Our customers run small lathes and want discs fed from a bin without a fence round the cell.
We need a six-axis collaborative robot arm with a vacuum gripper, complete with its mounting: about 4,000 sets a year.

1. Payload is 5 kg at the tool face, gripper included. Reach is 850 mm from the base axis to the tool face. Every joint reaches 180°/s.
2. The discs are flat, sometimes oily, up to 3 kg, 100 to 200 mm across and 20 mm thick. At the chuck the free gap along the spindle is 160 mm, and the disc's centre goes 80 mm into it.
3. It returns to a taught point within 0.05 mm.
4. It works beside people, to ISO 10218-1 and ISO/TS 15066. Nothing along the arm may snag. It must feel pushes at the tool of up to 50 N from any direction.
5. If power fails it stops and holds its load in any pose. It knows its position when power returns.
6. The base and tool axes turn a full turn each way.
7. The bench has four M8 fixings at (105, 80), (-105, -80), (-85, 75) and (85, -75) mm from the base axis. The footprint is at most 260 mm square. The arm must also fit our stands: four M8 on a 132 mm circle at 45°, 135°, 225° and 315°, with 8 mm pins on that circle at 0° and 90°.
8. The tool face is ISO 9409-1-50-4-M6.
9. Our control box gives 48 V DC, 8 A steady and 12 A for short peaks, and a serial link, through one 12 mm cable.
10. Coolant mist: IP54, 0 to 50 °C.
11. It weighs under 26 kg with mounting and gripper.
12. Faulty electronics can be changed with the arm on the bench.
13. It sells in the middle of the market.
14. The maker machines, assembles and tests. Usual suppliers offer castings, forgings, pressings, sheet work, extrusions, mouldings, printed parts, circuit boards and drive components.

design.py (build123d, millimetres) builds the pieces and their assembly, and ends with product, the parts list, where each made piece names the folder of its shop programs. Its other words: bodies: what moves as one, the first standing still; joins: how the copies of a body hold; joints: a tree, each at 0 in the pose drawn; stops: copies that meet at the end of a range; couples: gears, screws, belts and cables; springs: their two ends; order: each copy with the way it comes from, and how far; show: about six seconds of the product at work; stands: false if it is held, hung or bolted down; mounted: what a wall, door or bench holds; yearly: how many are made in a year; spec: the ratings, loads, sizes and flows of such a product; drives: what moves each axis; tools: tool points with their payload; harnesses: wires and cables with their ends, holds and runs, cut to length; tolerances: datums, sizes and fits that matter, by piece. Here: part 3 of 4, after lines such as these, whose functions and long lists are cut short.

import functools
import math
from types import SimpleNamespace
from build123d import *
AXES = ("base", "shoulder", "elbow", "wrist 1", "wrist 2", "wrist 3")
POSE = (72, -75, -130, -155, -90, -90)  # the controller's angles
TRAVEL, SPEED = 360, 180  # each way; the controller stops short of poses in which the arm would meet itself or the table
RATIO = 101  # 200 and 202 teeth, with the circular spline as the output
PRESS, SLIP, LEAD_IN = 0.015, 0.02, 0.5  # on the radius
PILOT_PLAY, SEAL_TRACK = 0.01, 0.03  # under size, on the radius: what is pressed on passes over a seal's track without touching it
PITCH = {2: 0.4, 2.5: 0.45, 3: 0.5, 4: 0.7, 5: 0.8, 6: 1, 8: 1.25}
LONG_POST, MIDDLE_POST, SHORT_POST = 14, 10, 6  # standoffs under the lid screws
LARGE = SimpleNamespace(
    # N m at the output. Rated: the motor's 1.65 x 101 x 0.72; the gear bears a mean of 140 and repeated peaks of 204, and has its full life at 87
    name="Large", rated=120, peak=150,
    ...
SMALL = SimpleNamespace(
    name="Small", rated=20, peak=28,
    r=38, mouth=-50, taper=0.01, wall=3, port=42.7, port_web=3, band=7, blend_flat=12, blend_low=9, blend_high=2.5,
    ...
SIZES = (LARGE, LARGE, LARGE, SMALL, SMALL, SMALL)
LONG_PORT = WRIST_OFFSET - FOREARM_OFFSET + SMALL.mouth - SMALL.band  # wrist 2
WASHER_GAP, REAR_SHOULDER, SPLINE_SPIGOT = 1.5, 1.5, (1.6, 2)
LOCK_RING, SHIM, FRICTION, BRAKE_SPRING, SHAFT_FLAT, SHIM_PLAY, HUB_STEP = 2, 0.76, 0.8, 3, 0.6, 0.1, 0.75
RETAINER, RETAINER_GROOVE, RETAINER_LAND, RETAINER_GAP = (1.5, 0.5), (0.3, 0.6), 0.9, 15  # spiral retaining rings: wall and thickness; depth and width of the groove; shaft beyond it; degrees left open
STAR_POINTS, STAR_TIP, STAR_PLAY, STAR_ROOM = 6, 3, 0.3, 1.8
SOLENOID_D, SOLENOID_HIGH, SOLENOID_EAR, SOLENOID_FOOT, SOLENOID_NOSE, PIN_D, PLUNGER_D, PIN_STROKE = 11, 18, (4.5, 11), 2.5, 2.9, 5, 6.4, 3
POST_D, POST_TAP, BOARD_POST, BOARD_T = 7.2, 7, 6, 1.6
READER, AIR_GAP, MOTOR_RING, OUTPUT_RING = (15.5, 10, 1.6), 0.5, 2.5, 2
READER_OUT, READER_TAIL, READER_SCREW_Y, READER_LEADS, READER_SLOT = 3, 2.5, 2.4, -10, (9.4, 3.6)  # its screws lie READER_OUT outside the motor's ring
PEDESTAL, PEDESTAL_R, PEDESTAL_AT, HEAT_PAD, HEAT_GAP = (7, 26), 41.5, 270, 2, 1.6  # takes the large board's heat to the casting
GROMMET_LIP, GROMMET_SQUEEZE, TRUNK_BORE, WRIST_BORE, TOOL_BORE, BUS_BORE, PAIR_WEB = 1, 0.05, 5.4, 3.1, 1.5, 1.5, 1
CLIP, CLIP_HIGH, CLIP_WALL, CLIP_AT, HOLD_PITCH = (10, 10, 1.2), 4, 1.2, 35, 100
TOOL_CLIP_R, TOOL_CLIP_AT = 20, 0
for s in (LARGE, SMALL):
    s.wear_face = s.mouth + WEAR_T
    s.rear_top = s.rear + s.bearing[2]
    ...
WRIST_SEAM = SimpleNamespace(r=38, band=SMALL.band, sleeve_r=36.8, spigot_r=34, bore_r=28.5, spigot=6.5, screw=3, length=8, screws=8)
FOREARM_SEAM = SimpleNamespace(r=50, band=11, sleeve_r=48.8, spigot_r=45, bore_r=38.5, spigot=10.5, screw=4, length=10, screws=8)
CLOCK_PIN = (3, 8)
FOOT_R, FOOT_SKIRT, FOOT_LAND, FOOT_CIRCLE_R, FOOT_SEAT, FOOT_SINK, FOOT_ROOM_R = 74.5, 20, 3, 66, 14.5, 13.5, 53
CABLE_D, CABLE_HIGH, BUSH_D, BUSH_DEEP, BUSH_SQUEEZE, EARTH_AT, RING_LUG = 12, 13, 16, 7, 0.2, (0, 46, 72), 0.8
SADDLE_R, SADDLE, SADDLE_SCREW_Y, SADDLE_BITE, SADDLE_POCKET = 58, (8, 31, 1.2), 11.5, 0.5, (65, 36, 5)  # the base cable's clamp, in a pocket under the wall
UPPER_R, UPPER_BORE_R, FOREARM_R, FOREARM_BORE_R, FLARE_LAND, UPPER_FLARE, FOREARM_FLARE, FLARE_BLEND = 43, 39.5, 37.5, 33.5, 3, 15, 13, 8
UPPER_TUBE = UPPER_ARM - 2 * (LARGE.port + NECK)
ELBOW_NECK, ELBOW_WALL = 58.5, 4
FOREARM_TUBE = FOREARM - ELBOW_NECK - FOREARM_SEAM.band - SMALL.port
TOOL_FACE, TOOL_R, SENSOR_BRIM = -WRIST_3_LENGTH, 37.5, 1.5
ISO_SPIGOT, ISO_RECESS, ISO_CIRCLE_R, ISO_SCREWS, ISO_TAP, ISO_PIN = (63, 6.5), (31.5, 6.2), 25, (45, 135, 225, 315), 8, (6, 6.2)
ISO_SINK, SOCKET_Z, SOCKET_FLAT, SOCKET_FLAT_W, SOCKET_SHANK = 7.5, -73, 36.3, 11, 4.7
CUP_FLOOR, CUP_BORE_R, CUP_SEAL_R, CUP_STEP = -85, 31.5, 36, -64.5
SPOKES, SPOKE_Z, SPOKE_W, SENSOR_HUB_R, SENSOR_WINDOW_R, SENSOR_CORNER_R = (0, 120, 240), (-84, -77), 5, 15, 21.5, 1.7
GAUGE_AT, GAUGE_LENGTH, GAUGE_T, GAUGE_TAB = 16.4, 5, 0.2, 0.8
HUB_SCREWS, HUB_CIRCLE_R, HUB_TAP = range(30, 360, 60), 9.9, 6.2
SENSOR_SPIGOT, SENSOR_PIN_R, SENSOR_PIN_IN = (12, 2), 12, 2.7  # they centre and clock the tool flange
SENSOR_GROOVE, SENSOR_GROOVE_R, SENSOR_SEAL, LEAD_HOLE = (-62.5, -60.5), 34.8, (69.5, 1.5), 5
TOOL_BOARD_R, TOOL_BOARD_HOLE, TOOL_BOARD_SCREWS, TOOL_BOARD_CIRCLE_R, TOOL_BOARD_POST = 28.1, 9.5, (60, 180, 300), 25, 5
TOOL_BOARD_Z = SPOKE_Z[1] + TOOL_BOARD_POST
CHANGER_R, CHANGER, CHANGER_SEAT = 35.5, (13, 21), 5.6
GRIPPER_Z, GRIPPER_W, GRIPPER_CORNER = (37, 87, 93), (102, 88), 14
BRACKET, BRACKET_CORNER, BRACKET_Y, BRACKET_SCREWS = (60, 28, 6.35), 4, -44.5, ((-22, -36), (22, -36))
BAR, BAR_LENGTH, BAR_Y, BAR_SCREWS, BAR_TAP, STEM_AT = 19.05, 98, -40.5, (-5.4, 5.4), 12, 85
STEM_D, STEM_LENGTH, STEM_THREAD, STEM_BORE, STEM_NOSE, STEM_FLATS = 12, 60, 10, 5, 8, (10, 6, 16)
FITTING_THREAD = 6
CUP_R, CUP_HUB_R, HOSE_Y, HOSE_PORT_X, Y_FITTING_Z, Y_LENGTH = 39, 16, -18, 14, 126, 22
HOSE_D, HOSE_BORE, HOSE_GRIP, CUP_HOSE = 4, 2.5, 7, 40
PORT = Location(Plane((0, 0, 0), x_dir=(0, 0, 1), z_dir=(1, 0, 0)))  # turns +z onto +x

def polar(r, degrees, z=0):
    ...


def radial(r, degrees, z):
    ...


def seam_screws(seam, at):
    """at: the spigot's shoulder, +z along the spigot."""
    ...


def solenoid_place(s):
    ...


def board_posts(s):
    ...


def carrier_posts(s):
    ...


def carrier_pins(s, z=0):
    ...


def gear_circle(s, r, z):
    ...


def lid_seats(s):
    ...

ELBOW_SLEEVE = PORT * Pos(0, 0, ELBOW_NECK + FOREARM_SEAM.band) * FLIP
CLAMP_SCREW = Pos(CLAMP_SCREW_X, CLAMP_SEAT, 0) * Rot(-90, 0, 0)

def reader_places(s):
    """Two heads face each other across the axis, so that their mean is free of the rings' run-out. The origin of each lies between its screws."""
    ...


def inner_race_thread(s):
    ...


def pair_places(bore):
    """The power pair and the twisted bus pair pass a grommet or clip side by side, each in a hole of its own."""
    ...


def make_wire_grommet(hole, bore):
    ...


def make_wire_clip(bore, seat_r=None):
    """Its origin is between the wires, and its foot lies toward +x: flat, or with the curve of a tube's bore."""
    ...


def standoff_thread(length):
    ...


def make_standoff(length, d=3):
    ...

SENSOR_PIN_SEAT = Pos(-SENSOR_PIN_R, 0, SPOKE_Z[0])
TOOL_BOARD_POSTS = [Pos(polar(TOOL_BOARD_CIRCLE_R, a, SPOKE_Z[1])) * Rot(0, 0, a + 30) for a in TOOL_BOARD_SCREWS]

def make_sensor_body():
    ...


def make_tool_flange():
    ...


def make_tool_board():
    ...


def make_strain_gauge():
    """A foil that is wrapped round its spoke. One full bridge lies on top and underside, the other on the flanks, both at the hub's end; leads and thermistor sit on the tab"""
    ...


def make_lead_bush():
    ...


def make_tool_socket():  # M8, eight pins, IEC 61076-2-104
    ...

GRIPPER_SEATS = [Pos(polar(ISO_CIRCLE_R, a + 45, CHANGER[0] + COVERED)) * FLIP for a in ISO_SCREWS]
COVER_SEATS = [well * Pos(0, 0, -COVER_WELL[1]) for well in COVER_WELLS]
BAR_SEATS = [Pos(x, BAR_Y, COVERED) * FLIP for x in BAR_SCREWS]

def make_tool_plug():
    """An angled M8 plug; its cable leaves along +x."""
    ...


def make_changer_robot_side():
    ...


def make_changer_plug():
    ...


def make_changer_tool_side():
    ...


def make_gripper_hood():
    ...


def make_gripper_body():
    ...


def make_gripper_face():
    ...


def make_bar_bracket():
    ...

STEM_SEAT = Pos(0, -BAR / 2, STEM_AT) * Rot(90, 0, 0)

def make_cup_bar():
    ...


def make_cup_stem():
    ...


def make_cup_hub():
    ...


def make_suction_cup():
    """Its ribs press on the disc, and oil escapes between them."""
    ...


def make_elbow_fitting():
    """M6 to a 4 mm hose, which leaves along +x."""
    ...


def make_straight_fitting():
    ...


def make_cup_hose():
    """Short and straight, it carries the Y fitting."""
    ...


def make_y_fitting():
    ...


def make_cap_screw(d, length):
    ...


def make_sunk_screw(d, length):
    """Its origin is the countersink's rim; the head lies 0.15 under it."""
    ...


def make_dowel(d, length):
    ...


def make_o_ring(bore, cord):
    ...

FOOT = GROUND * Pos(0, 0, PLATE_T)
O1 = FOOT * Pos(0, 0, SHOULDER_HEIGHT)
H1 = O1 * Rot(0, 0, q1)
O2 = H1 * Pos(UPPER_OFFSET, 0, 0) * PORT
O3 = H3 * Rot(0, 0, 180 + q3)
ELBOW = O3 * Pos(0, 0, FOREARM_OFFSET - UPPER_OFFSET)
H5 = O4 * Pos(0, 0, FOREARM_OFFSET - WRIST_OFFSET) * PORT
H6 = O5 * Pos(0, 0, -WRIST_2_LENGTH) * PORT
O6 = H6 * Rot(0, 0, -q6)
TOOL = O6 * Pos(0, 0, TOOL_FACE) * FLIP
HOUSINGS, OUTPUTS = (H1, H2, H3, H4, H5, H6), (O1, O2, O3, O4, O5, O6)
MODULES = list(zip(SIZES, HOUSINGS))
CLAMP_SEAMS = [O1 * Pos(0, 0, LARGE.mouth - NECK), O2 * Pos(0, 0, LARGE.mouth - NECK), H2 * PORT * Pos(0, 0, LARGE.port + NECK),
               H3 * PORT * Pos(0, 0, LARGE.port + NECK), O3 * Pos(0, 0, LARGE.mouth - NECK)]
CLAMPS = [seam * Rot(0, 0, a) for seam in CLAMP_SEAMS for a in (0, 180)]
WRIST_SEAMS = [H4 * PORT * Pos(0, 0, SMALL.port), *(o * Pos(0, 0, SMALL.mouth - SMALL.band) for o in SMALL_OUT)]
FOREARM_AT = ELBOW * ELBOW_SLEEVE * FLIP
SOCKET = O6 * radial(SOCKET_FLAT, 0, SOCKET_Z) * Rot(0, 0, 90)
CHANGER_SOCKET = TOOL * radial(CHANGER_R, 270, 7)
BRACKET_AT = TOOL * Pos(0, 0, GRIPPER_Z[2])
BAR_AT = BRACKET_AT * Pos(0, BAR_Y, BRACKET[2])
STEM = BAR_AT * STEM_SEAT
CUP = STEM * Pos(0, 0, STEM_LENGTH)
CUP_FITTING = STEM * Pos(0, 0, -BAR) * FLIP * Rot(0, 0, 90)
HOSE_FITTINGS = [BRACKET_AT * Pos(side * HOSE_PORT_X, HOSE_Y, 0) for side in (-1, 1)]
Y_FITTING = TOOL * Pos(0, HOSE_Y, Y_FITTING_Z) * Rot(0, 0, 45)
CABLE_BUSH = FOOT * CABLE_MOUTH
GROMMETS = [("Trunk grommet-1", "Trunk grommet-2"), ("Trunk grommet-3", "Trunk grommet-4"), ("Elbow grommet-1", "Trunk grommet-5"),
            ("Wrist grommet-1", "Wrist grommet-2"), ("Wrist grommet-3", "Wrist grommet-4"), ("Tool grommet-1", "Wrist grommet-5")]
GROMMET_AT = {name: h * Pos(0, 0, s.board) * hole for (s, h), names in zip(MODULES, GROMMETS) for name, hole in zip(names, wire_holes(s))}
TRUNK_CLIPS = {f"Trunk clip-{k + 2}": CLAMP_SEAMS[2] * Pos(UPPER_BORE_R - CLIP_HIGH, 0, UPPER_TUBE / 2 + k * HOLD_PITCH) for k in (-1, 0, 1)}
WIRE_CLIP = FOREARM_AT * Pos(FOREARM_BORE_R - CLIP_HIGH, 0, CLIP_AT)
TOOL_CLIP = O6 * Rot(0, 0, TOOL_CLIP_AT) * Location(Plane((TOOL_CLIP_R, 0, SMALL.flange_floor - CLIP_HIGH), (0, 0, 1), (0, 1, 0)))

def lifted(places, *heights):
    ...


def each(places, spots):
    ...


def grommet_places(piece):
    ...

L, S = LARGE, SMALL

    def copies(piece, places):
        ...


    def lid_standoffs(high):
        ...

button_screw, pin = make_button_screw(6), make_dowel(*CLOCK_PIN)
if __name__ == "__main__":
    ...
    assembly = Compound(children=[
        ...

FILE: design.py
        *lid_standoffs(LONG_POST),  # Long lid standoff
        *lid_standoffs(MIDDLE_POST),  # Middle lid standoff
        *lid_standoffs(SHORT_POST),  # Short lid standoff
        *copies(make_wire_grommet(L.wire_hole, TRUNK_BORE), grommet_places("Trunk")),  # Trunk grommet
        GROMMET_AT["Elbow grommet-1"] * make_wire_grommet(L.wire_hole, WRIST_BORE),  # Elbow grommet-1
        *copies(make_wire_grommet(S.wire_hole, WRIST_BORE), grommet_places("Wrist")),  # Wrist grommet
        GROMMET_AT["Tool grommet-1"] * make_wire_grommet(S.wire_hole, TOOL_BORE),  # Tool grommet-1
        TOOL_CLIP * make_wire_clip(TOOL_BORE),  # Tool clip-1
        *copies(make_wire_clip(TRUNK_BORE, UPPER_BORE_R), TRUNK_CLIPS.values()),  # Trunk clip
        WIRE_CLIP * make_wire_clip(WRIST_BORE, FOREARM_BORE_R),  # Wire clip-1
        *copies(button_screw, [h * p for s, h in MODULES for p in lid_seats(s)]),  # Lid screw
        O6 * make_tool_flange(),  # Tool flange-1
        O6 * make_sensor_body(),  # Sensor body-1
        O6 * Pos(0, 0, sum(SENSOR_GROOVE) / 2) * make_o_ring(*SENSOR_SEAL),  # Sensor seal-1
        *copies(make_sunk_screw(4, 12), [O6 * Pos(polar(HUB_CIRCLE_R, a, SPOKE_Z[1])) for a in HUB_SCREWS]),  # Sensor screw
        O6 * SENSOR_PIN_SEAT * Pos(0, 0, SENSOR_PIN_IN - CLOCK_PIN[1]) * pin,  # Sensor pin-1
        *copies(make_strain_gauge(), [O6 * Rot(0, 0, a) * Pos(GAUGE_AT, 0, sum(SPOKE_Z) / 2) for a in SPOKES]),  # Strain gauge
        *copies(make_standoff(TOOL_BOARD_POST, 2.5), each([O6], TOOL_BOARD_POSTS)),  # Tool board standoff
        O6 * Pos(0, 0, TOOL_BOARD_Z) * make_tool_board(),  # Tool board-1
        *copies(make_cap_screw(2.5, 5), lifted(each([O6], TOOL_BOARD_POSTS), TOOL_BOARD_POST + BOARD_T)),  # Tool board screw
        O6 * radial(CUP_BORE_R - 0.7, 0, SOCKET_Z) * make_lead_bush(),  # Lead bush-1
        SOCKET * make_tool_socket(),  # Tool socket-1
        SOCKET * make_tool_plug(),  # Tool plug-1
        TOOL * Pos(ISO_CIRCLE_R, 0, -6) * make_dowel(6, 10),  # Tool pin-1
        TOOL * make_changer_robot_side(),  # Changer robot side-1
        *copies(make_cap_screw(6, 12), [TOOL * Pos(polar(ISO_CIRCLE_R, a, CHANGER_SEAT)) for a in ISO_SCREWS]),  # Changer screw
        CHANGER_SOCKET * make_changer_plug(),  # Changer plug-1
        TOOL * make_changer_tool_side(),  # Changer tool side-1
        *copies(make_sunk_screw(4, 16), each([TOOL], GRIPPER_SEATS)),  # Gripper screw
        TOOL * make_gripper_hood(),  # Gripper hood-1
        TOOL * make_gripper_body(),  # Gripper body-1
        *copies(button_screw, each([TOOL], COVER_SEATS)),  # Cover screw
        TOOL * make_gripper_face(),  # Gripper face-1
        BRACKET_AT * make_bar_bracket(),  # Bar bracket-1
        *copies(make_cap_screw(4, 12), [BRACKET_AT * Pos(x, y, BRACKET[2]) for x, y in BRACKET_SCREWS]),  # Bracket screw
        BAR_AT * make_cup_bar(),  # Cup bar-1
        *copies(make_sunk_screw(4, 16), each([BRACKET_AT], BAR_SEATS)),  # Bar screw
        STEM * make_cup_stem(),  # Cup stem-1
        CUP * make_cup_hub(),  # Cup hub-1
        CUP * make_suction_cup(),  # Suction cup-1
        CUP_FITTING * make_elbow_fitting(),  # Elbow fitting-1
        *copies(make_straight_fitting(), HOSE_FITTINGS),  # Straight fitting
        Y_FITTING * Pos(0, 0, Y_LENGTH - HOSE_GRIP) * make_cup_hose(),  # Cup hose-1
        Y_FITTING * make_y_fitting(),  # Y fitting-1
    ])


# ---- The product
def point(place, *at):
    return [round(v, 3) for v in (place * Pos(*at)).position]


def way(place, *along):
    return [round(v, 6) for v in (place * Pos(*(along or (0, 0, 1)))).position - place.position]


def named(piece, k, count=1):
    """The k-th set of so many copies."""
    return [f"{piece}-{k * count + n + 1}" for n in range(count)]


def made(name, material, finish, **more):
    return {name: {"folder": name.lower().replace(" ", "_"), "material": material, "finish": finish, **more}}


def unit(what, material, finish, grams, **more):
    return {"bought": what, "material": material, "finish": finish, "grams": grams, **more}


def thread(male, d, place, start, end, pitch=None):
    return {"male": male, "d": d, "pitch": pitch or PITCH[d], "from": point(place, 0, 0, start), "to": point(place, 0, 0, end)}


def sunk_screw(d, length):
    return unit(f"ISO 14581 M{d}x{length} countersunk Torx screw 10.9, thread lock", "steel", "zinc steel", round(d * d * length * 0.007, 1), threads=[thread(True, d, Pos(), -0.55 * d, -length)])


def standoff(length, d=3, material="brass", finish="nickel", grams=None):
    return unit(f"hexagon spacer M{d} x {length}, male and female", material, finish, grams or length / 5,
                threads=[thread(True, d, Pos(), 0, -2 * d), thread(False, d, Pos(), length, length - standoff_thread(length))])


def grommet(s, bore):
    return unit(f"split rubber grommet {s.wire_hole} with two holes, {bore} and {BUS_BORE}, for a {BOARD_T} wall", "rubber", RUBBER, s.wire_hole / 25)


def retaining_ring(shaft_d):
    return unit(f"single-turn spiral retaining ring for a {shaft_d} mm shaft, {RETAINER[0]} x {RETAINER[1]}", "spring steel", "steel", shaft_d / 50, flexible=True)


def put(names, place=None, along=(0, 0, 1), travel=30):
    names = [names] if isinstance(names, str) else names
    return {"put": names} if place is None else {"put": names, "from": way(place, *along), "travel": travel}


def with_seals(name, seals, place):
    """A gear part goes in with an O-ring stuck by grease in each face."""
    return [{"group": f"sealed {name}", "steps": [put(name), put(seals[0], place, BACK), put(seals[1], place)]}, put(f"@sealed {name}", place, BACK, 45)]


def one_by_one(names, places, travel=15):
    return [put(name, place, travel=travel) for name, place in zip(names, places)]


ALU, CAST, GREY, BLUE, BARE, RUBBER = "aluminium 6061-T6", "aluminium A356", "#85878a paint", "#a9d3ee plastic", "aluminium", "black rubber"
SOLENOID, CHANGER_UNIT = "pull solenoid 12 V 1.5 W with hardened 5 mm brake pin and return spring, stroke 3", "manual quick changer 71, ISO 9409-1-50-4-M6"
GRIPPER_UNIT, CUP_UNIT = "electric vacuum gripper 24 V 0.6 A, two channels, 80% vacuum", "flat suction cup 78, ribbed for oily sheet, with M10x1 hub"
BACK = (0, 0, -1)

pieces = {
    **made("Adapter plate", ALU, BARE), **made("Foot", ALU, BARE), **made("Upper tube", ALU, BARE), **made("Forearm tube", ALU, BARE),
    **made("Large housing", CAST, GREY), **made("Small housing", CAST, GREY), **made("Long housing", CAST, GREY), **made("Elbow piece", CAST, GREY),
    **made("Clamp half", "aluminium 7075-T6", BARE), **made("Tool flange", ALU, BARE), **made("Sensor body", "aluminium 7075-T6", BARE), **made("Tool board", "FR4", "green"),
    **made("Large flat ring", "rubber NBR", RUBBER), **made("Forearm flat ring", "rubber NBR", RUBBER), **made("Small flat ring", "rubber NBR", RUBBER),
    **made("Bar bracket", ALU, "black anodised aluminium"),
    **made("Cup bar", ALU, "#63676b paint", threads=[thread(False, STEM_THREAD, STEM_SEAT, 0, -BAR, 1)]),
    **made("Cup stem", "free-cutting steel 11SMnPb30", "nickel", threads=[thread(True, STEM_THREAD, Pos(), -2, -BAR, 1), thread(True, STEM_THREAD, Pos(), STEM_LENGTH + 2, STEM_LENGTH + STEM_NOSE, 1)]),
    "Foot pin": {"bought": "ISO2338 8x16"}, "Foot bolt": {"bought": "ISO4762 M8x25", "finish": "zinc steel"}, "Clamp screw": {"bought": "ISO4762 M5x20"}, "Earth screw": {"bought": "ISO4762 M4x8"},
    "Clocking pin": {"bought": "ISO2338 3x8"}, "Sensor pin": {"bought": "ISO2338 3x8"}, "Tool pin": {"bought": "ISO2338 6x10"}, "Saddle screw": {"bought": "ISO4762 M4x8"},
    "Cover screw": {"bought": "ISO7380 M3x6", "finish": "stainless steel"},
    "Solenoid screw": {"bought": "ISO4762 M3x8"}, "Lid screw": {"bought": "ISO7380 M3x6", "finish": "stainless steel"}, "Tool board screw": {"bought": "ISO4762 M2.5x5"},
    "Carrier pin": {"bought": "ISO2338 3x8"}, "Carrier screw": {"bought": "ISO7380 M3x8"}, "Reader screw": sunk_screw(2, 5),
    "Tool board standoff": standoff(TOOL_BOARD_POST, 2.5, "PA6-GF30", "black plastic", 0.2),  # keeps the converters' heat out of the sensor
    "Changer screw": {"bought": "ISO4762 M6x12"}, "Bracket screw": {"bought": "ISO4762 M4x12", "finish": "stainless steel"}, "Sensor seal": {"bought": "ORING {}x{}".format(*SENSOR_SEAL)},
    "Forearm screw": sunk_screw(4, 10), "Sensor screw": sunk_screw(4, 12), "Wrist screw": sunk_screw(3, 8), "Gripper screw": sunk_screw(4, 16), "Bar screw": sunk_screw(4, 16),
    "Board standoff": standoff(BOARD_POST), "Short lid standoff": standoff(SHORT_POST), "Middle lid standoff": standoff(MIDDLE_POST), "Long lid standoff": standoff(LONG_POST),
    "Cable grommet": unit("strain relief grommet 16 for a 12 mm cable", "rubber", RUBBER, 3), "Lead bush": unit("rubber cable bush 5 x 4.2", "rubber", RUBBER, 0.1),
    "Cable saddle": unit("screen saddle clamp for a 12 mm cable", "steel", "zinc steel", 2.5),
    "Trunk grommet": grommet(LARGE, TRUNK_BORE), "Elbow grommet": grommet(LARGE, WRIST_BORE), "Wrist grommet": grommet(SMALL, WRIST_BORE), "Tool grommet": grommet(SMALL, TOOL_BORE),
    **{f"{name} clip": unit(f"bond-on twin cable clip, {bore} and {BUS_BORE}", "PA6", "white plastic", 0.4) for name, bore in (("Trunk", TRUNK_BORE), ("Wire", WRIST_BORE), ("Tool", TOOL_BORE))},

    "Thermal pad": unit(f"self-adhesive thermal gap pad 5 W/mK, {HEAT_PAD} thick", "silicone", "grey plastic", 1),
    "Brake solenoid": unit(SOLENOID, "steel", "zinc steel", 14), "Brake pin": unit(SOLENOID, "steel", "steel", 2.2), "Pin spring": unit(SOLENOID, "spring steel", "steel", 0.1),
    "Encoder reader": unit("absolute magnetic encoder read head for two tracks, 3.3 V, SPI, with leads", "FR4", "black plastic", 0.5),
    "Strain gauge": unit("foil strain gauge, two full bridges 1000 ohm, matched to aluminium, with 10k thermistor and leads", "polyimide", "#c8781e plastic", 0.1, flexible=True),
    "Tool socket": unit("M8 panel connector, 8 pins, with leads", "brass", "nickel", 5, threads=[thread(True, 8, Pos(), 0, -SOCKET_SHANK, 1), thread(True, 8, Pos(), 1.5, 7, 1)]),
    "Tool plug": unit("M8 angled cable plug, 8 pins", "TPU", "#8fd39a plastic", 8, threads=[thread(False, 8, Pos(), 1.5, 7.2, 1)]),
    "Changer plug": unit("M8 cable plug with side exit, 8 pins", "TPU", "#8fd39a plastic", 8, threads=[thread(True, 8, Pos(), 0, -7, 1)]),
    "Changer robot side": unit(CHANGER_UNIT, "aluminium", BARE, 60, threads=[thread(False, 8, radial(CHANGER_R, 270, 7), 0, -8, 1)]),
    "Changer tool side": unit(CHANGER_UNIT, "aluminium", BARE, 140),
    "Gripper hood": unit(GRIPPER_UNIT, "aluminium", "black plastic", 120, threads=[thread(False, 4, Pos(polar(ISO_CIRCLE_R, a + 45, CHANGER[1])), 0, 10) for a in ISO_SCREWS]),
    "Gripper body": unit(GRIPPER_UNIT, "aluminium", "white plastic", 460, threads=[thread(False, 3, seat, 0, -POST_TAP) for seat in COVER_SEATS]),
    "Gripper face": unit(GRIPPER_UNIT, "aluminium", BARE, 100, threads=[*(thread(False, 4, Pos(x, y, 0), *GRIPPER_Z[:0:-1]) for x, y in BRACKET_SCREWS),
                                                                                  *(thread(False, 5, Pos(side * HOSE_PORT_X, HOSE_Y, 0), *GRIPPER_Z[:0:-1]) for side in (-1, 1))]),
    "Cup hub": unit(CUP_UNIT, "aluminium", BARE, 14, threads=[thread(False, STEM_THREAD, Pos(), 0, STEM_NOSE + 0.6, 1)]), "Suction cup": unit(CUP_UNIT, "rubber NBR", RUBBER, 34),
    "Elbow fitting": unit("push-in swivel elbow M6 for 4 mm hose", "PBT", "white plastic", 4, threads=[thread(True, FITTING_THREAD, Pos(), 0, -4)]),
    "Straight fitting": unit("push-in fitting M5 for 4 mm hose", "brass", "nickel", 2, threads=[thread(True, 5, Pos(), 0, -4)]),
    "Y fitting": unit("push-in Y fitting for 4 mm hose", "PBT", "#2b3f9e plastic", 3), "Cup hose": unit("PU hose 4 x 2.5", "TPU", "black plastic", 0.4),
}
# A brake slips at 2 faces x 0.4 x its spring's force x the linings' mean radius: 207 and 42 N m at the joint, an eighth more or less over the lining's range.
# That is over the drives' peaks and under the gears' momentary torque. Worn smooth to 0.25, the shoulder's still holds 129 N m against a load of 118. Star and shims run dry
# Gear; motor rated and peak, and brake, in N m; brake spring and bearing washer in N. The washer outweighs the wave generator's thrust of 120 and 33 N
RATINGS = {"Large": ("25, high torque", 1.65, 3.3, 2, 160, 180), "Small": ("17", 0.3, 0.6, 0.4, 45, 70)}
GRAMS = {"Large": (600, 200, 130, 125, 175, 315, 400), "Small": (160, 50, 50, 38, 65, 105, 140)}  # stator, rotor, wave generator, flexspline, ring, inner and outer race
for s in (LARGE, SMALL):
    n, (size, rated, peak, slip, preload, washer), grams = s.name, RATINGS[s.name], GRAMS[s.name]
    motor, gear = f"frameless servo motor {2 * s.stator_r} x {s.stack[1] - s.stack[0]}, 48 V, {rated} N m rated, {peak} N m peak", f"strain wave gear set, hat type, size {size}, ratio 100, bore {s.nose_seal[0]} H6 with two flats"
    race, ball = f"crossed roller bearing {2 * s.mesh_r + 1.6:g} x {2 * s.gear_r} x {s.race[1] - s.ring[1]:g}, sealed", "BEARING 6805" if s is LARGE else "BEARING 6803"
    thin = "thin ball bearing {} x {} x {}, shielded".format(*s.tube_bearing)
    pieces |= {
        **made(f"{n} lid", "PC-ABS", BLUE), **made(f"{n} lid gasket", "foam", RUBBER), **made(f"{n} output flange", "aluminium 7075-T6", BARE), **made(f"{n} cable tube", ALU, BARE),
        **made(f"{n} wear ring", "PTFE", "white plastic"), **made(f"{n} gear plate", ALU, BARE), **made(f"{n} motor shaft", "alloy steel 42CrMo4", "steel"),
        **made(f"{n} locking ring", "free-cutting steel 11SMnPb30", "steel"), **made(f"{n} encoder hub", "free-cutting steel 11SMnPb30", "steel"),
        **made(f"{n} spring cup", "free-cutting steel 11SMnPb30", "zinc steel"), **made(f"{n} encoder carrier", ALU, BARE), **made(f"{n} drive board", "FR4", "green"),
        **made(f"{n} brake star", "stainless spring steel 301", "stainless steel"), **made(f"{n} brake shim", "stainless spring steel 301", "stainless steel"),
        f"{n} friction ring": unit(f"dry brake lining {2 * s.shim_r} x {s.bearing[0] + STAR_PLAY} x {FRICTION}, resin-bonded woven aramid, friction 0.35 to 0.45, to 250 C", "phenolic laminate", "#8a6b3c plastic", s.shim_r / 25),
        f"{n} gear retaining ring": retaining_ring(s.nose_seal[0]), f"{n} brake retaining ring": retaining_ring(s.bearing[0]),
        f"{n} output screw": {"bought": f"ISO4762 M{s.gear_screw}x{s.inner_screw}"}, f"{n} gear screw": {"bought": f"ISO4762 M{s.gear_screw}x{s.outer_screw}"},
        f"{n} stator": unit(motor, "steel", "copper", grams[0]), f"{n} rotor": unit(motor, "steel", "nickel", grams[1]),
        f"{n} wave generator": unit(gear, "steel", "steel", grams[2]), f"{n} flexspline": unit(gear, "steel", "steel", grams[3]), f"{n} circular spline": unit(gear, "steel", "blackened steel", grams[4]),
        f"{n} output bearing inner ring": unit(race, "steel", "steel", grams[5], threads=[thread(False, s.gear_screw, p, 0, -inner_race_thread(s)) for p in gear_circle(s, s.inner_circle_r, s.ring[1])]),
        f"{n} output bearing outer ring": unit(race, "steel", "steel", grams[6]),
        f"{n} motor bearing inner ring": {"bought": ball}, f"{n} motor bearing outer ring": {"bought": ball},
        f"{n} tube bearing inner ring": unit(thin, "steel", "steel", s.tube_bearing[0] / 10), f"{n} tube bearing outer ring": unit(thin, "steel", "steel", s.tube_bearing[1] / 10),
        f"{n} spline seal": {"bought": f"ORING {s.o_rings[0]}x{s.cord}"}, f"{n} brim seal": {"bought": f"ORING {s.o_rings[1]}x{s.cord}"},
        **{f"{n} {where} seal": unit("rotary shaft seal {} x {} x {}".format(*seal), "rubber NBR", RUBBER, 2) for where, seal in (("shaft", s.nose_seal), ("plate", s.plate_seal))},
        f"{n} wave washer": unit(f"wave washer for a {s.bearing[1]} mm bearing, free height 3, {washer} N at {WASHER_GAP}", "spring steel", "blackened steel", 0.5),
        f"{n} brake spring": unit(f"crest-to-crest wave spring, free height 8, {preload} N at {BRAKE_SPRING}, for a brake torque of {slip} N m", "spring steel", "steel", 2),
        f"{n} motor encoder ring": unit(f"magnetic encoder ring {2 * s.motor_track[1]:g}, 17 bit", "steel", "blackened steel", round(s.motor_track[1] / 2)),
        f"{n} output encoder ring": unit(f"absolute magnetic encoder ring {2 * s.output_track[1]:g}, 20 bit", "steel", "blackened steel", round(0.3 * s.output_track[1], 1)),
    }

LINKS = ("foot", "shoulder link", "upper arm", "forearm", "wrist 1 link", "wrist 2 link", "tool")
CASES = ("Large housing-1", "Large housing-2", "Large housing-3", "Small housing-1", "Long housing-1", "Small housing-2")
CLAMPED = (("Large output flange-1", "Foot-1"), ("Large output flange-2", CASES[0]), ("Upper tube-1", CASES[1]), ("Upper tube-1", CASES[2]), ("Large output flange-3", "Elbow piece-1"))
SPIGOTS = ("Forearm tube-1", *CASES[3:], "Sensor body-1")
bodies = {link: [] for link in LINKS}
bodies["upper arm"] += ["Upper tube-1", *TRUNK_CLIPS]
bodies["forearm"] += ["Elbow piece-1", "Forearm tube-1", "Forearm flat ring-1", "Clocking pin-1", "Wire clip-1", *named("Forearm screw", 0, FOREARM_SEAM.screws)]
bodies["tool"] += [copy for piece, count in {
    "Tool flange": 1, "Sensor body": 1, "Sensor seal": 1, "Lead bush": 1, "Sensor screw": 6, "Sensor pin": 1, "Tool clip": 1, "Strain gauge": 3, "Tool board standoff": 3, "Tool board": 1, "Tool board screw": 3, "Tool socket": 1, "Tool plug": 1,
    "Tool pin": 1, "Changer robot side": 1, "Changer screw": 4, "Changer plug": 1, "Changer tool side": 1, "Gripper screw": 4, "Gripper hood": 1, "Gripper body": 1, "Cover screw": 2, "Gripper face": 1,
    "Bar bracket": 1, "Bracket screw": 2, "Cup bar": 1, "Bar screw": 2, "Cup stem": 1, "Cup hub": 1, "Suction cup": 1, "Elbow fitting": 1, "Straight fitting": 2, "Cup hose": 1, "Y fitting": 1,
}.items() for copy in named(piece, 0, count)]
joins = [*([pin, "Adapter plate-1", "press"] for pin in named("Foot pin", 0, 2)), ["Cable grommet-1", "Foot-1", "press"], ["Lead bush-1", "Sensor body-1", "press"], ["Wire clip-1", "Forearm tube-1", "glue"],
         ["Cup hose-1", "Elbow fitting-1", "press"], ["Cup hose-1", "Y fitting-1", "press"],  # the fittings' collets grip the hose
         ["Sensor pin-1", "Tool flange-1", "press"], ["Tool clip-1", "Small output flange-3", "glue"], *([gauge, "Sensor body-1", "glue"] for gauge in named("Strain gauge", 0, 3)),
         *([clip, "Upper tube-1", "glue"] for clip in TRUNK_CLIPS), *([pin, piece, "press"] for pin, piece in zip(named("Clocking pin", 0, 5), SPIGOTS))]
for k, link in enumerate(("foot", "shoulder link", "upper arm", "upper arm", "forearm")):
    bodies[link] += [*named("Clamp half", k, 2), *named("Clamp screw", k, 2), *named("Large flat ring", k)]
    joins += [[half, flange, "clamp"] for half in named("Clamp half", k, 2) for flange in CLAMPED[k]]
for k, link in enumerate(LINKS[3:]):
    bodies[link] += [*named("Wrist screw", k, WRIST_SEAM.screws), *named("Small flat ring", k), *named("Clocking pin", k + 1)]

joints, couples, stops, springs, drives, modules, lids = [], [], [], [], [], [], []
for i, (axis, s, h, case, angle) in enumerate(zip(AXES, SIZES, HOUSINGS, CASES, POSE)):
    def own(piece, count=1):
        names = named(f"{s.name} {piece}", i % 3, count)
        return names if count > 1 else names[0]

    sense = 1 if i < 2 else -1  # base and shoulder turn their housings, the others their outputs
    case_link, output_link = (LINKS[i + 1], LINKS[i])[::sense]
    rotor, star, brake = f"{axis} rotor", f"{axis} brake star", f"{axis} brake pin"
    solenoid, brake_pin, pin_spring = (f"{piece}-{i + 1}" for piece in ("Brake solenoid", "Brake pin", "Pin spring"))
    before = sum(len(size.posts) for size in SIZES[:i])
    posts, lid_screws = ([f"{piece}-{before + n + 1}" for n in range(len(s.posts))] for piece in ("Board standoff", "Lid screw"))
    lid_posts = [f"{kind} lid standoff-{sum(size.lid_posts.count(high) for size in SIZES[:i]) + n + 1}"
                 for kind, high in (("Long", LONG_POST), ("Middle", MIDDLE_POST), ("Short", SHORT_POST)) for n in range(s.lid_posts.count(high))]
    inner, outer, shims, frictions = (own(piece, 2) for piece in ("motor bearing inner ring", "motor bearing outer ring", "brake shim", "friction ring"))
    seals, brim_seals, spline_seals = (own("shaft seal"), own("plate seal")), own("brim seal", 2), own("spline seal", 2)
    tube_bearing, pads = [own("tube bearing inner ring"), own("tube bearing outer ring")], named("Thermal pad", i) * (s is LARGE)
    readers, solenoid_screws, dowels, foot_screws = (named(piece, i, 2) for piece in ("Encoder reader", "Solenoid screw", "Carrier pin", "Carrier screw"))
    head_screws, retainers = named("Reader screw", i, 4), (own("gear retaining ring"), own("brake retaining ring"))
    gear_screws, output_screws = own("gear screw", s.gear_screws), own("output screw", s.gear_screws)

    bodies[case_link] += [case, *map(own, ("lid", "lid gasket", "flexspline", "output bearing outer ring", "gear plate", "stator", "wave washer", "encoder carrier", "drive board")),
                          *gear_screws, *outer, seals[1], *brim_seals, solenoid, pin_spring, *solenoid_screws, *posts, *lid_posts, *lid_screws, *dowels, *foot_screws, *readers, *head_screws, *pads, *GROMMETS[i]]
    bodies[output_link] += [*map(own, ("output flange", "cable tube", "wear ring", "circular spline", "output bearing inner ring", "output encoder ring")), *output_screws, seals[0], *spline_seals, tube_bearing[0]]
    bodies[rotor] = [*map(own, ("motor shaft", "rotor", "wave generator", "locking ring", "brake spring", "spring cup", "encoder hub", "motor encoder ring")), *retainers, *inner, *shims, *frictions, tube_bearing[1]]
    bodies[star], bodies[brake] = [own("brake star")], [brake_pin]
    joins += [[own("stator"), case, "glue"], [own("rotor"), own("motor shaft"), "glue"], [own("cable tube"), own("output flange"), "press"],
              [own("wave generator"), own("motor shaft"), "glue"],  # the flats drive it and the ring keeps it on; retaining compound takes up the play
              *([piece, own("motor shaft"), "press"] for piece in (*inner, own("locking ring"), own("encoder hub"))),
              [tube_bearing[0], own("cable tube"), "press"], *([pad, case, "glue"] for pad in pads), [seals[0], own("output flange"), "press"], [seals[1], own("gear plate"), "press"],
              [own("motor encoder ring"), own("encoder hub"), "glue"], [own("output encoder ring"), own("cable tube"), "glue"],
              *([dowel, case, "press"] for dowel in dowels), *([ring, own("motor shaft"), "snap"] for ring in retainers)]
    joints += [{"name": axis, "type": "hinge", "on": LINKS[i], "moves": LINKS[i + 1], "at": point(h, 0, 0, sum(s.race) / 2), "axis": way(h, 0, 0, sense if i != 2 else 1), "range": [-TRAVEL - angle, TRAVEL - angle]},
               {"name": rotor, "type": "hinge", "on": case_link, "moves": rotor, "at": point(h, 0, 0, 0), "axis": way(h, 0, 0, sense if i != 2 else 1)},
               {"name": star, "type": "hinge", "on": rotor, "moves": star, "at": point(h, 0, 0, s.star), "axis": way(h), "holds_by": [frictions[1], own("brake star")]},
               # Only the coil's current holds the pin in, as drawn; without it the spring drives the pin between the star's points
               {"name": brake, "type": "slide", "on": case_link, "moves": brake, "at": point(h * solenoid_place(s), 0, 0, 5), "axis": way(h, *BACK), "range": [0, PIN_STROKE], "holds_by": [solenoid, brake_pin]}]
    couples += [{"follows": rotor, "drive": axis, "ratio": -sense * RATIO, "between": [own("wave generator"), own("flexspline" if sense > 0 else "circular spline")], "unit": True}]
    stops += [{"joint": brake, "at": at, "between": [brake_pin, solenoid]} for at in (0, PIN_STROKE)]
    springs += [{"copy": pin_spring, "from": [case_link, point(h * solenoid_place(s), 0, 0, 16)], "to": [brake, point(h * solenoid_place(s), 0, 0, 9)]}]
    drives += [{"joint": axis, "by": [own("stator"), own("rotor")], "rated": s.rated, "peak": s.peak, "speed": SPEED, "brake": True}]
    modules += [{"group": f"{axis} joint", "steps": [
        put(case), put(dowels, h), put(own("stator"), h, BACK, 90),
        {"group": f"{axis} shaft", "steps": [put(own("motor shaft")), put(own("rotor"), h, BACK, 75), put(inner[:1] + outer[:1], h, BACK, 45), put(inner[1:] + outer[1:], h)]},
        put(f"@{axis} shaft", h, BACK, 110),
        {"group": f"{axis} plate", "steps": [put(own("gear plate")), put(seals[1], h, BACK, 10), put(own("wave washer"), h, travel=15)]},
        put(f"@{axis} plate", h, BACK, 50),  # its seal goes over the shaft's shoulder on a fitting sleeve
        *with_seals(own("flexspline"), brim_seals, h), put([own("output bearing inner ring"), own("output bearing outer ring")], h, BACK, 45), put(gear_screws, h, BACK, 55),
        *with_seals(own("circular spline"), spline_seals, h), put(own("wave generator"), h, BACK), put(retainers[0], h, BACK),
        # The shaft's nose stands on an anvil while the brake is pressed on, so that the bearings take no load
        *(put(piece, h, travel=45) for piece in (own("locking ring"), shims[0], frictions[0], own("brake star"), frictions[1], shims[1], own("brake spring"), own("spring cup"), retainers[1],
                                                own("encoder hub"), own("motor encoder ring"))),
        {"group": f"{axis} output", "steps": [put(own("output flange")), put(seals[0], h, travel=10), put(own("cable tube"), h, BACK, 120), put(own("wear ring"), h, travel=12)]},
        put(f"@{axis} output", h, BACK, 115), put(output_screws, h, BACK, 35),
        *(put(piece, h, travel=45) for piece in (tube_bearing, own("output encoder ring"), [solenoid, brake_pin, pin_spring], solenoid_screws)),
        {"group": f"{axis} carrier", "steps": [put(own("encoder carrier")), put(readers, h, travel=10), put(head_screws, h, travel=10)]},
        *(put(piece, h, travel=45) for piece in (f"@{axis} carrier", foot_screws, posts, *pads)), put(own("drive board"), h), put(lid_posts, h)]}]
    lids += [put(own("lid gasket"), h, travel=60), put(own("lid"), h, travel=60), put(lid_screws, h, travel=20)]


def clamp_steps(k):
    halves = CLAMPS[2 * k:2 * k + 2]
    return [*(put(name, half, (0, 1, 0), 70) for name, half in zip(named("Clamp half", k, 2), halves)), *one_by_one(named("Clamp screw", k, 2), each(halves, [CLAMP_SCREW]), 45)]


def pinned(k, piece):
    """The piece with its clocking pin pressed in."""
    return {"group": f"pinned {k}", "steps": [*piece, put(f"Clocking pin-{k + 2}", WRIST_SEAMS[k], (1, 0, 0), 12)]}


def wrist_steps(k, piece):
    return [pinned(k, piece), put(f"@pinned {k}", WRIST_SEAMS[k], BACK, 15), *one_by_one(named("Wrist screw", k, WRIST_SEAM.screws), seam_screws(WRIST_SEAM, WRIST_SEAMS[k]))]


# All screws but those of the lids get thread lock; the tool socket, the stem and the fittings get thread sealant
order = [
    put("Adapter plate-1"), put(named("Foot pin", 0, 2), FOOT),
    # The base cable is clamped and earthed while the foot is open from below; its cores stand out of the top, and go up the base joint's tube as that is lowered
    {"group": "foot", "steps": [put("Foot-1"), put("Cable grommet-1", CABLE_BUSH), put("Cable saddle-1", FOOT, BACK), put(named("Saddle screw", 0, 2), FOOT, BACK), put("Earth screw-1", FOOT, BACK, 90)]},
    put("@foot", FOOT), put(named("Foot bolt", 0, 4), FOOT, travel=115),
    modules[0], put("@base joint", O1, travel=15), *clamp_steps(0),
    modules[1], put("@shoulder joint", O2, travel=15), *clamp_steps(1),
    put("Upper tube-1", CLAMP_SEAMS[2], travel=15), *clamp_steps(2), *one_by_one(TRUNK_CLIPS, TRUNK_CLIPS.values(), UPPER_TUBE),
    modules[2], put("@elbow joint", CLAMP_SEAMS[3], BACK, 15), *clamp_steps(3),
    {"group": "forearm", "steps": [put("Forearm tube-1"), put("Wire clip-1", FOREARM_AT, BACK, 60), put("Clocking pin-1", ELBOW * ELBOW_SLEEVE, (1, 0, 0), 12), put("Elbow piece-1", ELBOW * ELBOW_SLEEVE, travel=15),
                                   *one_by_one(named("Forearm screw", 0, FOREARM_SEAM.screws), seam_screws(FOREARM_SEAM, ELBOW * ELBOW_SLEEVE))]},
    put("@forearm", O3, BACK, 15), *clamp_steps(4),
    *(step for k in range(3) for step in wrist_steps(k, modules[3 + k]["steps"])),
    put("Tool clip-1", O6, BACK, 10),
    *wrist_steps(3, [put("Sensor body-1"), *({"put": [foil], "in_place": "wound"} for foil in named("Strain gauge", 0, 3)), put("Sensor seal-1", O6, BACK), put("Lead bush-1", SOCKET, travel=10),
                     {"group": "tool cup", "steps": [put("Tool flange-1"), put("Sensor pin-1", O6, travel=35)]}, put("@tool cup", O6, BACK),
                     put(named("Sensor screw", 0, 6), O6, travel=45), put(named("Tool board standoff", 0, 3), O6, travel=35),
                     put("Tool board-1", O6), put(named("Tool board screw", 0, 3), O6, travel=35), put("Tool socket-1", SOCKET)]),
    *one_by_one(GROMMET_AT, GROMMET_AT.values(), 10), *lids,
    *({"put": [ring], "in_place": "threaded"} for ring in (*named("Large flat ring", 0, 5), "Forearm flat ring-1", *named("Small flat ring", 0, 4))),  # slipped onto the links beforehand, then stretched over their seams
    put("Tool pin-1", TOOL), put("Changer robot side-1", TOOL), put(named("Changer screw", 0, 4), TOOL),
    {"group": "gripper", "steps": [
        put(["Gripper hood-1", "Gripper body-1", "Gripper face-1"]), *one_by_one(named("Cover screw", 0, 2), each([TOOL], COVER_SEATS)),
        put("Changer tool side-1", TOOL, BACK), put(named("Gripper screw", 0, 4), TOOL, BACK), put(named("Straight fitting", 0, 2), TOOL),
        {"group": "bar", "steps": [put("Cup bar-1"), put("Bar bracket-1", TOOL, BACK), put(named("Bar screw", 0, 2), TOOL, BACK)]}, put("@bar", TOOL), put(named("Bracket screw", 0, 2), TOOL),
        put("Cup stem-1", STEM), put(["Cup hub-1", "Suction cup-1"], STEM), put("Elbow fitting-1", CUP_FITTING), put("Cup hose-1", TOOL, BACK, 10), put("Y fitting-1", TOOL, BACK, 10)]},
    put("@gripper", TOOL), put("Tool plug-1", SOCKET), put("Changer plug-1", CHANGER_SOCKET),
]

# ---- Wiring
# Supply: 48 V from the control box, which is left out with its stop button; that button slows the arm and cuts this rail, and all six brakes fall in.
# Rails: +48V, 8 A without end and 12 A peak behind the box's 10 A breaker, on AWG16 as far as the elbow's board; from there a 3 A fuse guards the wrist's AWG22 wires and plugs,
#        and from wrist 3 a 1 A fuse the AWG28 pair to the tool. The controller shares the rail among the joints: they don't all give rated torque at full speed at once.
#        +12V 0.3 A and +3V3 0.1 A, made on each drive board; +24V 0.6 A, +3V3 0.1 A and +2V5 for the gauges, made on the tool board. One twisted RS-485 pair runs from the control box through all seven boards.
# Each motor: three half bridges of its drive board, J5, by its own leads (large 9.7 A rated and 12 A at the limited peak, small 2.1 A and 2.9 A).
# Each drive board has a second processor that watches angle and currents and reports by its own transceiver. It switches +12V_SAFE, which feeds the gate drivers and the brake.
# A ferroelectric memory on each drive board keeps the joint's turn and last angle without power, and a copy of the other joints', from which a new board gets its own.
# The three boards of a size are alike: the elbow's and wrist 3's pass the rail on by the fused J7, the others by their plain socket, and the one that is left stays empty.
# J7 is of another series than the plain sockets beside it (XH beside VH, XA beside XH), so that no lead can be plugged past its fuse.
# Each brake solenoid: +12V_SAFE and the controller's low-side switch, J6. Each joint's two encoder rings: one read head to the controller, J8, and one to the second processor, J9.
# Force sensor: six full bridges and three thermistors to J3, J4 and J5 of the tool board. Gripper: 24 V and a second RS-485 pair by J6, the tool socket and the grey cable. There is no fan.
# Across each joint the fine-stranded wires lie loose between two holds, which keep its twist from the crimps; the elbow's lie in a long bow, the others in a slack turn round the axis, and the tool's in two.
# The bus pair is twisted from plug to plug, and has its own hole in every hold. The holds are closed with the joint at the middle of its range.
TOOL_PINS = (("AI2", "white"), ("AI3", "brown"), ("DI1", "green"), ("DI0", "yellow"), ("+24V", "grey"), ("DO1", "pink"), ("DO0", "blue"), ("GND", "red"))
POWER, BUS = (("+48V", "red"), ("GND", "black")), (("RS485_A", "white"), ("RS485_B", "blue"))
FUSED = (("+48V_OUT>+48V", "red"), POWER[1])
PHASES, COIL = (("MOT_U", "red"), ("MOT_V", "white"), ("MOT_W", "black")), (("+12V_SAFE", "red"), ("BRAKE", "blue"))
HEAD_PINS = (("+3V3", "red"), ("GND", "black"), ("{}SCK", "yellow"), ("{}DATA", "green"), ("{}CS1", "white"), ("{}CS2", "blue"))
BOARDS = (*named("Large drive board", 0, 3), *named("Small drive board", 0, 3), "Tool board-1")
# Free lengths, the power pair's and then the bus pair's: from each board to the next hold, from the last hold in a tube on, and from the grommets to the plugs
BUNDLE_LENGTHS, LAST_LENGTHS = ((345, 320), (90, 90), (265, 265), (178, 192), (200, 215), (280, 300)), {"elbow": (90, 90), "wrist 1": (100, 100)}
BRANCH_LENGTHS = {"Large tube": (29, 23), "Large port": (39, 23), "Large fused": (38, 23), "Small fused": (34, 22), "Small tube": (38, 22), "Small port": (30, 18), "tool": (75, 75)}
# The motor's, the solenoid's and the read heads' leads; the gauges' leads
LEAD_LENGTHS, GAUGE_LENGTHS = {"Large": (76, 30, 28), "Small": (72, 23, 26)}, (45, 45, 37)
BASE_LENGTHS = {"outside": 188, "jacket": 15.6, "bundle": (360, 360), "earth": 95}  # the cable runs on for 6 m to the control box
SOCKET_LENGTH, TOOL_CABLE_LENGTH, HOSE_LENGTH = 19, 240, 31.5
BORES = {"Trunk": TRUNK_BORE, "Elbow": WRIST_BORE, "Wire": WRIST_BORE, "Wrist": WRIST_BORE, "Tool": TOOL_BORE}


def gauge_nets(k):
    return ["+2V5", *(f"GAUGE{2 * k + n}{side}" for n in (0, 1) for side in "AB"), "GND", f"TEMP{k}"]


def head_pins(channel):
    return [(net.format(channel), colour) for net, colour in HEAD_PINS]


def plug(board, ref, **more):
    return {"board": BOARDS[board], "ref": ref, **more}


def end(on, by, place, at, out=(0, 0, 1), row=(0, 1, 0), **more):
    return {"on": on, "by": by, "at": point(place, *at), "out": way(place, *out), "row": way(place, *row), **more}


def path(place, *points):
    return [point(place, *p) for p in points]


def wires(nets, size, amps, a="a", b="b"):
    return [[net, f"{a}.{pin}", f"{b}.{pin}", f"{size} {colour}", amps] for pin, (net, colour) in enumerate(nets, 1)]


def harness(name, after, a, length, via, b, **what):
    return {"name": name, **({"after": after} if after else {}), "ends": {"a": a, "b": b}, "runs": [["a", length, *via, "b"]], **what}


def grip(name, place, z):
    return {"by": name, "at": point(place, 0, 0, z), "along": way(place), "after": name}


def pair_grips(name, place, z):
    return [grip(name, place * hole, z) for hole in pair_places(BORES[name.split()[0]])]


def board_grips(name):
    return pair_grips(name, GROMMET_AT[name], BOARD_T / 2)


def pair_ways(name, *points):
    """The two pairs' ways on from a grommet; the points are taken from its holes."""
    return [path(GROMMET_AT[name] * hole, *points) for hole in pair_places(BORES[name.split()[0]])]


def tube_side(i, fused=False):
    """For each pair in joint i's cable tube: its plug, its hold, the length between them, and its way from the hold."""
    s, name = SIZES[i], GROMMETS[i][0]
    return list(zip((plug(i, "J7" if fused else "J1"), plug(i, "J3")), board_grips(name), BRANCH_LENGTHS[f"{s.name} fused" if fused else f"{s.name} tube"],
                    pair_ways(name, (0, 0, -s.board), (0, 0, s.mouth + 10 - s.board))))


def port_side(i):
    """The same for the pairs that come in at its port."""
    s, name = SIZES[i], GROMMETS[i][1]
    return list(zip((plug(i, "J2"), plug(i, "J4")), board_grips(name), BRANCH_LENGTHS[f"{s.name} port"], pair_ways(name, (s.wire_hole / 2 - 1, 0, -14))))


def slack_turn(place, r, start, span, quarters=3):
    """So many quarters of a turn round the place's axis, from the angle start and over the span of heights."""
    return path(place, *(polar(r, start + 90 * k, span[0] + (span[1] - span[0]) * k / quarters) for k in range(quarters + 1)))


def tapes(tube, place, bore_r, d, heights):
    return {f"t{n}": {"by": "tape", "on": tube, "at": point(place, bore_r - d / 2 - 0.2, 0, z), "along": way(place)} for n, z in enumerate(heights, 1)}


def twisted(*via):
    return {"via": list(via), "cover": "twisted"}


(_, power_hold, power_length, power_way), (_, bus_hold, bus_length, bus_way) = tube_side(0)
BASE_CORES = (*((net, f"{colour} 1.25 mm2", 8) for net, colour in POWER), *((net, f"{colour} 0.14 mm2", 0.05) for net, colour in BUS), ("PE", "green-yellow 1.25 mm2", 0))
harnesses = [{
    "name": "Base cable", "after": "Cable grommet-1",
    "ends": {"box": {"by": "open", "at": [-195, -115, CABLE_D / 2 + 0.2], "out": [0.2, 1, 0]},
             "strip": {"by": "strip", "at": point(CABLE_BUSH, 0, 0, -32), "along": way(CABLE_BUSH, *BACK)},
             "power": plug(0, "J1", after="@base joint"), "bus": plug(0, "J3", after="@base joint"), "earth": end("Earth screw-1", "ring M4", FOOT, EARTH_AT, (0, -1, 0), BACK, after="Earth screw-1")},
    "holds": {"saddle": grip("Cable saddle-1", CABLE_BUSH, SADDLE_R - FOOT_R), "y": power_hold, "yb": bus_hold},
    "runs": [["box", BASE_LENGTHS["outside"], [-170, -62, 14], [-125, -41, 31], "saddle", BASE_LENGTHS["jacket"], "strip"],
             ["strip", BASE_LENGTHS["bundle"][0], *slack_turn(FOOT, 28, 230, (20, 55)), *power_way[::-1], "y", power_length, "power"],
             twisted("strip", BASE_LENGTHS["bundle"][1], *slack_turn(FOOT, 28, 230, (12, 47)), *bus_way[::-1], "yb", bus_length, "bus"),
             ["strip", BASE_LENGTHS["earth"], *path(FOOT, (-16, 14, 28), (0, 20, 60)), "earth"]],
    "cables": [{"kind": "3x1.25 + 2x0.14 twisted pair, screened robot cable, black", "d": CABLE_D, "from": "box", "to": "strip", "cores": [[net, str(pin), str(pin), core, amps] for pin, (net, core, amps) in enumerate(BASE_CORES, 1)]}],
    "wires": [[net, f"strip.{pin}", to, f"{core} flex", amps] for pin, ((net, core, amps), to) in enumerate(zip(BASE_CORES, ("power.1", "power.2", "bus.1", "bus.2", "earth.1")), 1)]}]
TOOL_SIDE = list(zip((plug(6, "J1"), plug(6, "J2")), pair_grips("Tool clip-1", TOOL_CLIP, 0), BRANCH_LENGTHS["tool"], ([], [])))
HELD = [HOLD_PITCH + 1, "t1", HOLD_PITCH + 1, "t2", HOLD_PITCH + 1, "t3"]
# The two tubes get their bundles before the next piece closes them; the near and the far plugs follow at these steps. The tool board is plugged while the tool flange is held off
PLUGGED = {"elbow": ({}, {"after": "@elbow joint"}), "wrist 1": ({"after": "@forearm"}, {"after": "@pinned 0"})}
for n, kind in enumerate(("Bundle", "Bus")):
    tube_holds = {"elbow": {f"t{k}": pair_grips(name, place, 0)[n] | {"after": "Trunk clip-3"} for k, (name, place) in enumerate(TRUNK_CLIPS.items(), 1)},
                  "wrist 1": {"clip": pair_grips("Wire clip-1", WIRE_CLIP, 0)[n], **tapes("Forearm tube-1", FOREARM_AT * Rot(0, 0, 12 * n), FOREARM_BORE_R, (3.4, 1.6)[n], [CLIP_AT + k * HOLD_PITCH for k in (1, 2)])}}
    # Each link: its step of the order, its near end, its way, its far end, and the size and amps of its power wires
    links = (("@shoulder joint", port_side(0), slack_turn(H1 * PORT, (32, 25)[n], 45, (57, 67)), tube_side(1), "AWG16 silicone", 8),
             ("Trunk clip-3", port_side(1), [*HELD[1:], LAST_LENGTHS["elbow"][n]], port_side(2), "AWG16 silicone", 8),
             ("Wire clip-1", tube_side(2, fused=True), [*path(ELBOW, (8, 4 * n, 22), (ELBOW_NECK, 4 * n, 12)), "clip", *HELD[:4], LAST_LENGTHS["wrist 1"][n]], port_side(3), "AWG22 silicone", 2.5),
             ("@pinned 1", tube_side(3), slack_turn(H5 * PORT, (8, 12)[n], 30, (66, 42)), port_side(4), "AWG22 silicone", 2.5),
             ("@pinned 2", tube_side(4), slack_turn(H6 * PORT, (15, 19)[n], 60, (42, 40)), port_side(5), "AWG22 silicone", 2.3),
             ("Tool clip-1", tube_side(5, fused=True), slack_turn(O6, (12, 15)[n], TOOL_CLIP_AT + 30, (-57, -54), 7), TOOL_SIDE, "AWG28 flex", 0.4))
    for to, lengths, (after, near_side, between, far_side, gauge, amps) in zip((*AXES[1:], "tool"), BUNDLE_LENGTHS, links):
        (near, near_hold, near_length, near_way), (far, far_hold, far_length, far_way), (first, late) = near_side[n], far_side[n], PLUGGED.get(to, ({}, {}))
        via = ["a", near_length, "ya", lengths[n], *near_way, *between, *far_way[::-1], "yb", far_length, "b"]
        harnesses += [{"name": f"{kind} to {to}", "after": after, "ends": {"a": near | first, "b": far | late}, "holds": {"ya": near_hold, "yb": far_hold, **tube_holds.get(to, {})},
                       "runs": [twisted(*via) if n else via], "wires": wires(BUS, "AWG28 flex", 0.05) if n else wires(FUSED if near["ref"] == "J7" else POWER, gauge, amps)}]
for i, (axis, s, h) in enumerate(zip(AXES, SIZES, HOUSINGS)):
    window, (motor_length, coil_length, head_length) = h * Rot(0, 0, s.leads_at), LEAD_LENGTHS[s.name]
    size, amps, pitch = ("AWG18 silicone", 9.7, 2.5) if s is LARGE else ("AWG24 flex", 2.1, 1.6)
    harnesses += [harness(f"Motor leads of {axis}", BOARDS[i], end(f"{s.name} stator-{i % 3 + 1}", "lead", window, (s.stator_r - 2, 0, s.stack[1] + s.end_turn / 2 + 0.5), (1, 0, 0), pitch=pitch), motor_length,
                          path(window, (s.can_r + 4, 0, s.star), (s.can_r + 4, 0, s.board)), plug(i, "J5", fitted_in_place=True), wires=wires(PHASES, size, amps)),
                  harness(f"Brake leads of {axis}", BOARDS[i], end(f"Brake solenoid-{i + 1}", "lead", h * solenoid_place(s), (0, 0, SOLENOID_HIGH), pitch=1.5), coil_length, [], plug(i, "J6"), wires=wires(COIL, "AWG26 flex", 0.13))]
    for name, place, ref, channel in zip(named("Encoder reader", i, 2), each([h], reader_places(s)), ("J8", "J9"), ("", "MON_")):
        harnesses += [harness(f"Encoder leads {ref} of {axis}", BOARDS[i], end(name, "lead", place, (READER_LEADS, 0, READER[2]), pitch=0.8), head_length, [],
                              plug(i, ref, keyed="each reaches only its own socket"), wires=wires(head_pins(channel), "AWG32 PTFE", 0.05))]
for k, (spoke, length) in enumerate(zip(SPOKES, GAUGE_LENGTHS)):
    at, nets = O6 * Rot(0, 0, spoke), zip(gauge_nets(k), ("red", "green", "white", "yellow", "blue", "black", "grey"))
    harnesses += [harness(f"Gauge leads {k + 1}", "Tool board-1", end(f"Strain gauge-{k + 1}", "lead", at, (GAUGE_AT, 0, SPOKE_Z[1] + GAUGE_TAB - GAUGE_T), (-1, 0, 0), pitch=0.7), length,
                          path(at, (2.5, 0, TOOL_BOARD_Z), (2.5, 0, TOOL_BOARD_Z + 6)), plug(6, f"J{3 + k}", keyed="numbered sleeve"), wires=wires(nets, "AWG32 PTFE", 0.01))]
socket_pins = {str(pin): point(SOCKET, *polar(1.4, 45 * pin, -SOCKET_SHANK)) for pin in range(1, 9)}
harnesses += [
    harness("Socket leads", "Tool socket-1", end("Tool socket-1", "lead", SOCKET, (0, 0, -SOCKET_SHANK), BACK, pins=socket_pins), SOCKET_LENGTH, [], plug(6, "J6", fitted_in_place=True), wires=wires(TOOL_PINS, "AWG28 PTFE", 0.6)),
    harness("Tool cable", None, end("Tool socket-1", "M8 8", SOCKET, (21, 0, 14), drawn="Tool plug-1", exit=way(SOCKET, 1, 0, 0)), TOOL_CABLE_LENGTH,
            path(TOOL, (36, 52, -22), (0, 56, -10), (-44, 24, 3), (-48, -18, 7)), end("Changer robot side-1", "M8 8", TOOL, (-5.8, -CHANGER_R - 12, 7), (0, -1, 0), (0, 0, 1), drawn="Changer plug-1", exit=way(TOOL, -1, 0, 0)),
            cables=[{"kind": "8x0.14 sensor cable, grey", "d": 4.8, "from": "a", "to": "b", "cores": [[net, str(pin), str(pin), colour, 0.6] for pin, (net, colour) in enumerate(TOOL_PINS, 1)]}])]
harnesses += [harness(f"Vacuum hose {k + 1}", None, end(f"Straight fitting-{k + 1}", "fitting", place, (0, 0, 5)), HOSE_LENGTH, [], end("Y fitting-1", "fitting", Y_FITTING, (9 * k - 4.5, 0, 0), BACK),
                      cables=[{"kind": "black PU hose", "d": HOSE_D, "from": "a", "to": "b"}]) for k, place in enumerate(HOSE_FITTINGS)]


def fit(size, at, **more):
    return {"at": list(at), "size": size, "ra": 1.6, **more}


def level(r, z, place=0.05):
    """A face whose height sets a running gap, an air gap or a spring."""
    return {"at": [0, r, z], "place": place}


def drawing(datums, *features):
    return {"general": "ISO 2768-mK", "datums": [list(p) for p in datums], "features": list(features)}


def housing_drawing(s, port):
    bore, seat = (-s.gear_r, 0, sum(s.race) / 2), s.bearing[1] / 2
    return drawing([(2 - s.can_r, 0, s.bulkhead[0]), bore], fit("H7", bore), fit("H7", (-s.stator_r, 0, sum(s.stack) / 2), position=0.03),
                   fit("H7", (-seat, 0, s.rear + s.bearing[2] / 2), position=0.03), *[fit("h7", (port + 1, WRIST_SEAM.spigot_r - SLIP, 0))] * (s is SMALL),
                   level(seat - 1, s.rear_top), level(s.r - 0.7, s.wear_face), level(seat, s.rear_top + REAR_SHOULDER, 0.1),
                   *({"at": point(post, 2.6, 0, 0), "place": 0.08} for post in board_posts(s) + carrier_posts(s)),
                   *({"at": point(pin, CLOCK_PIN[0] / 2, 0, 0), "position": 0.1} for pin in carrier_pins(s, -2)))


SENSOR_PILOT = (0, SENSOR_SPIGOT[0] / 2 - PILOT_PLAY, SPOKE_Z[0] - 1)

tolerances = {"Large housing": housing_drawing(LARGE, LARGE.port), "Small housing": housing_drawing(SMALL, SMALL.port), "Long housing": housing_drawing(SMALL, LONG_PORT),
              "Forearm tube": drawing([(0, FOREARM_SEAM.r - 2, 0), (0, FOREARM_SEAM.spigot_r - SLIP, -2)], fit("h7", (0, FOREARM_SEAM.spigot_r - SLIP, -2)), fit("H7", (0, WRIST_SEAM.spigot_r, FOREARM_TUBE - 2))),
              "Tool flange": drawing([(0, ISO_CIRCLE_R, TOOL_FACE), (0, ISO_RECESS[0] / 2, TOOL_FACE + 3)], fit("H7", (0, ISO_RECESS[0] / 2, TOOL_FACE + 3)), fit("h8", (0, ISO_SPIGOT[0] / 2, TOOL_FACE + 3)),
                                     fit("H7", (0, SENSOR_SPIGOT[0] / 2, SPOKE_Z[0] - 1), position=0.04), fit("H8", (0, CUP_SEAL_R, sum(SENSOR_GROOVE) / 2))),
              "Sensor body": drawing([(-SENSOR_HUB_R + 1, 0, SPOKE_Z[0]), SENSOR_PILOT], fit("h7", SENSOR_PILOT), fit("h8", (0, SENSOR_GROOVE_R, sum(SENSOR_GROOVE) / 2)),
                                     fit("h7", (0, WRIST_SEAM.spigot_r - SLIP, SMALL.mouth - 2), position=0.04))}
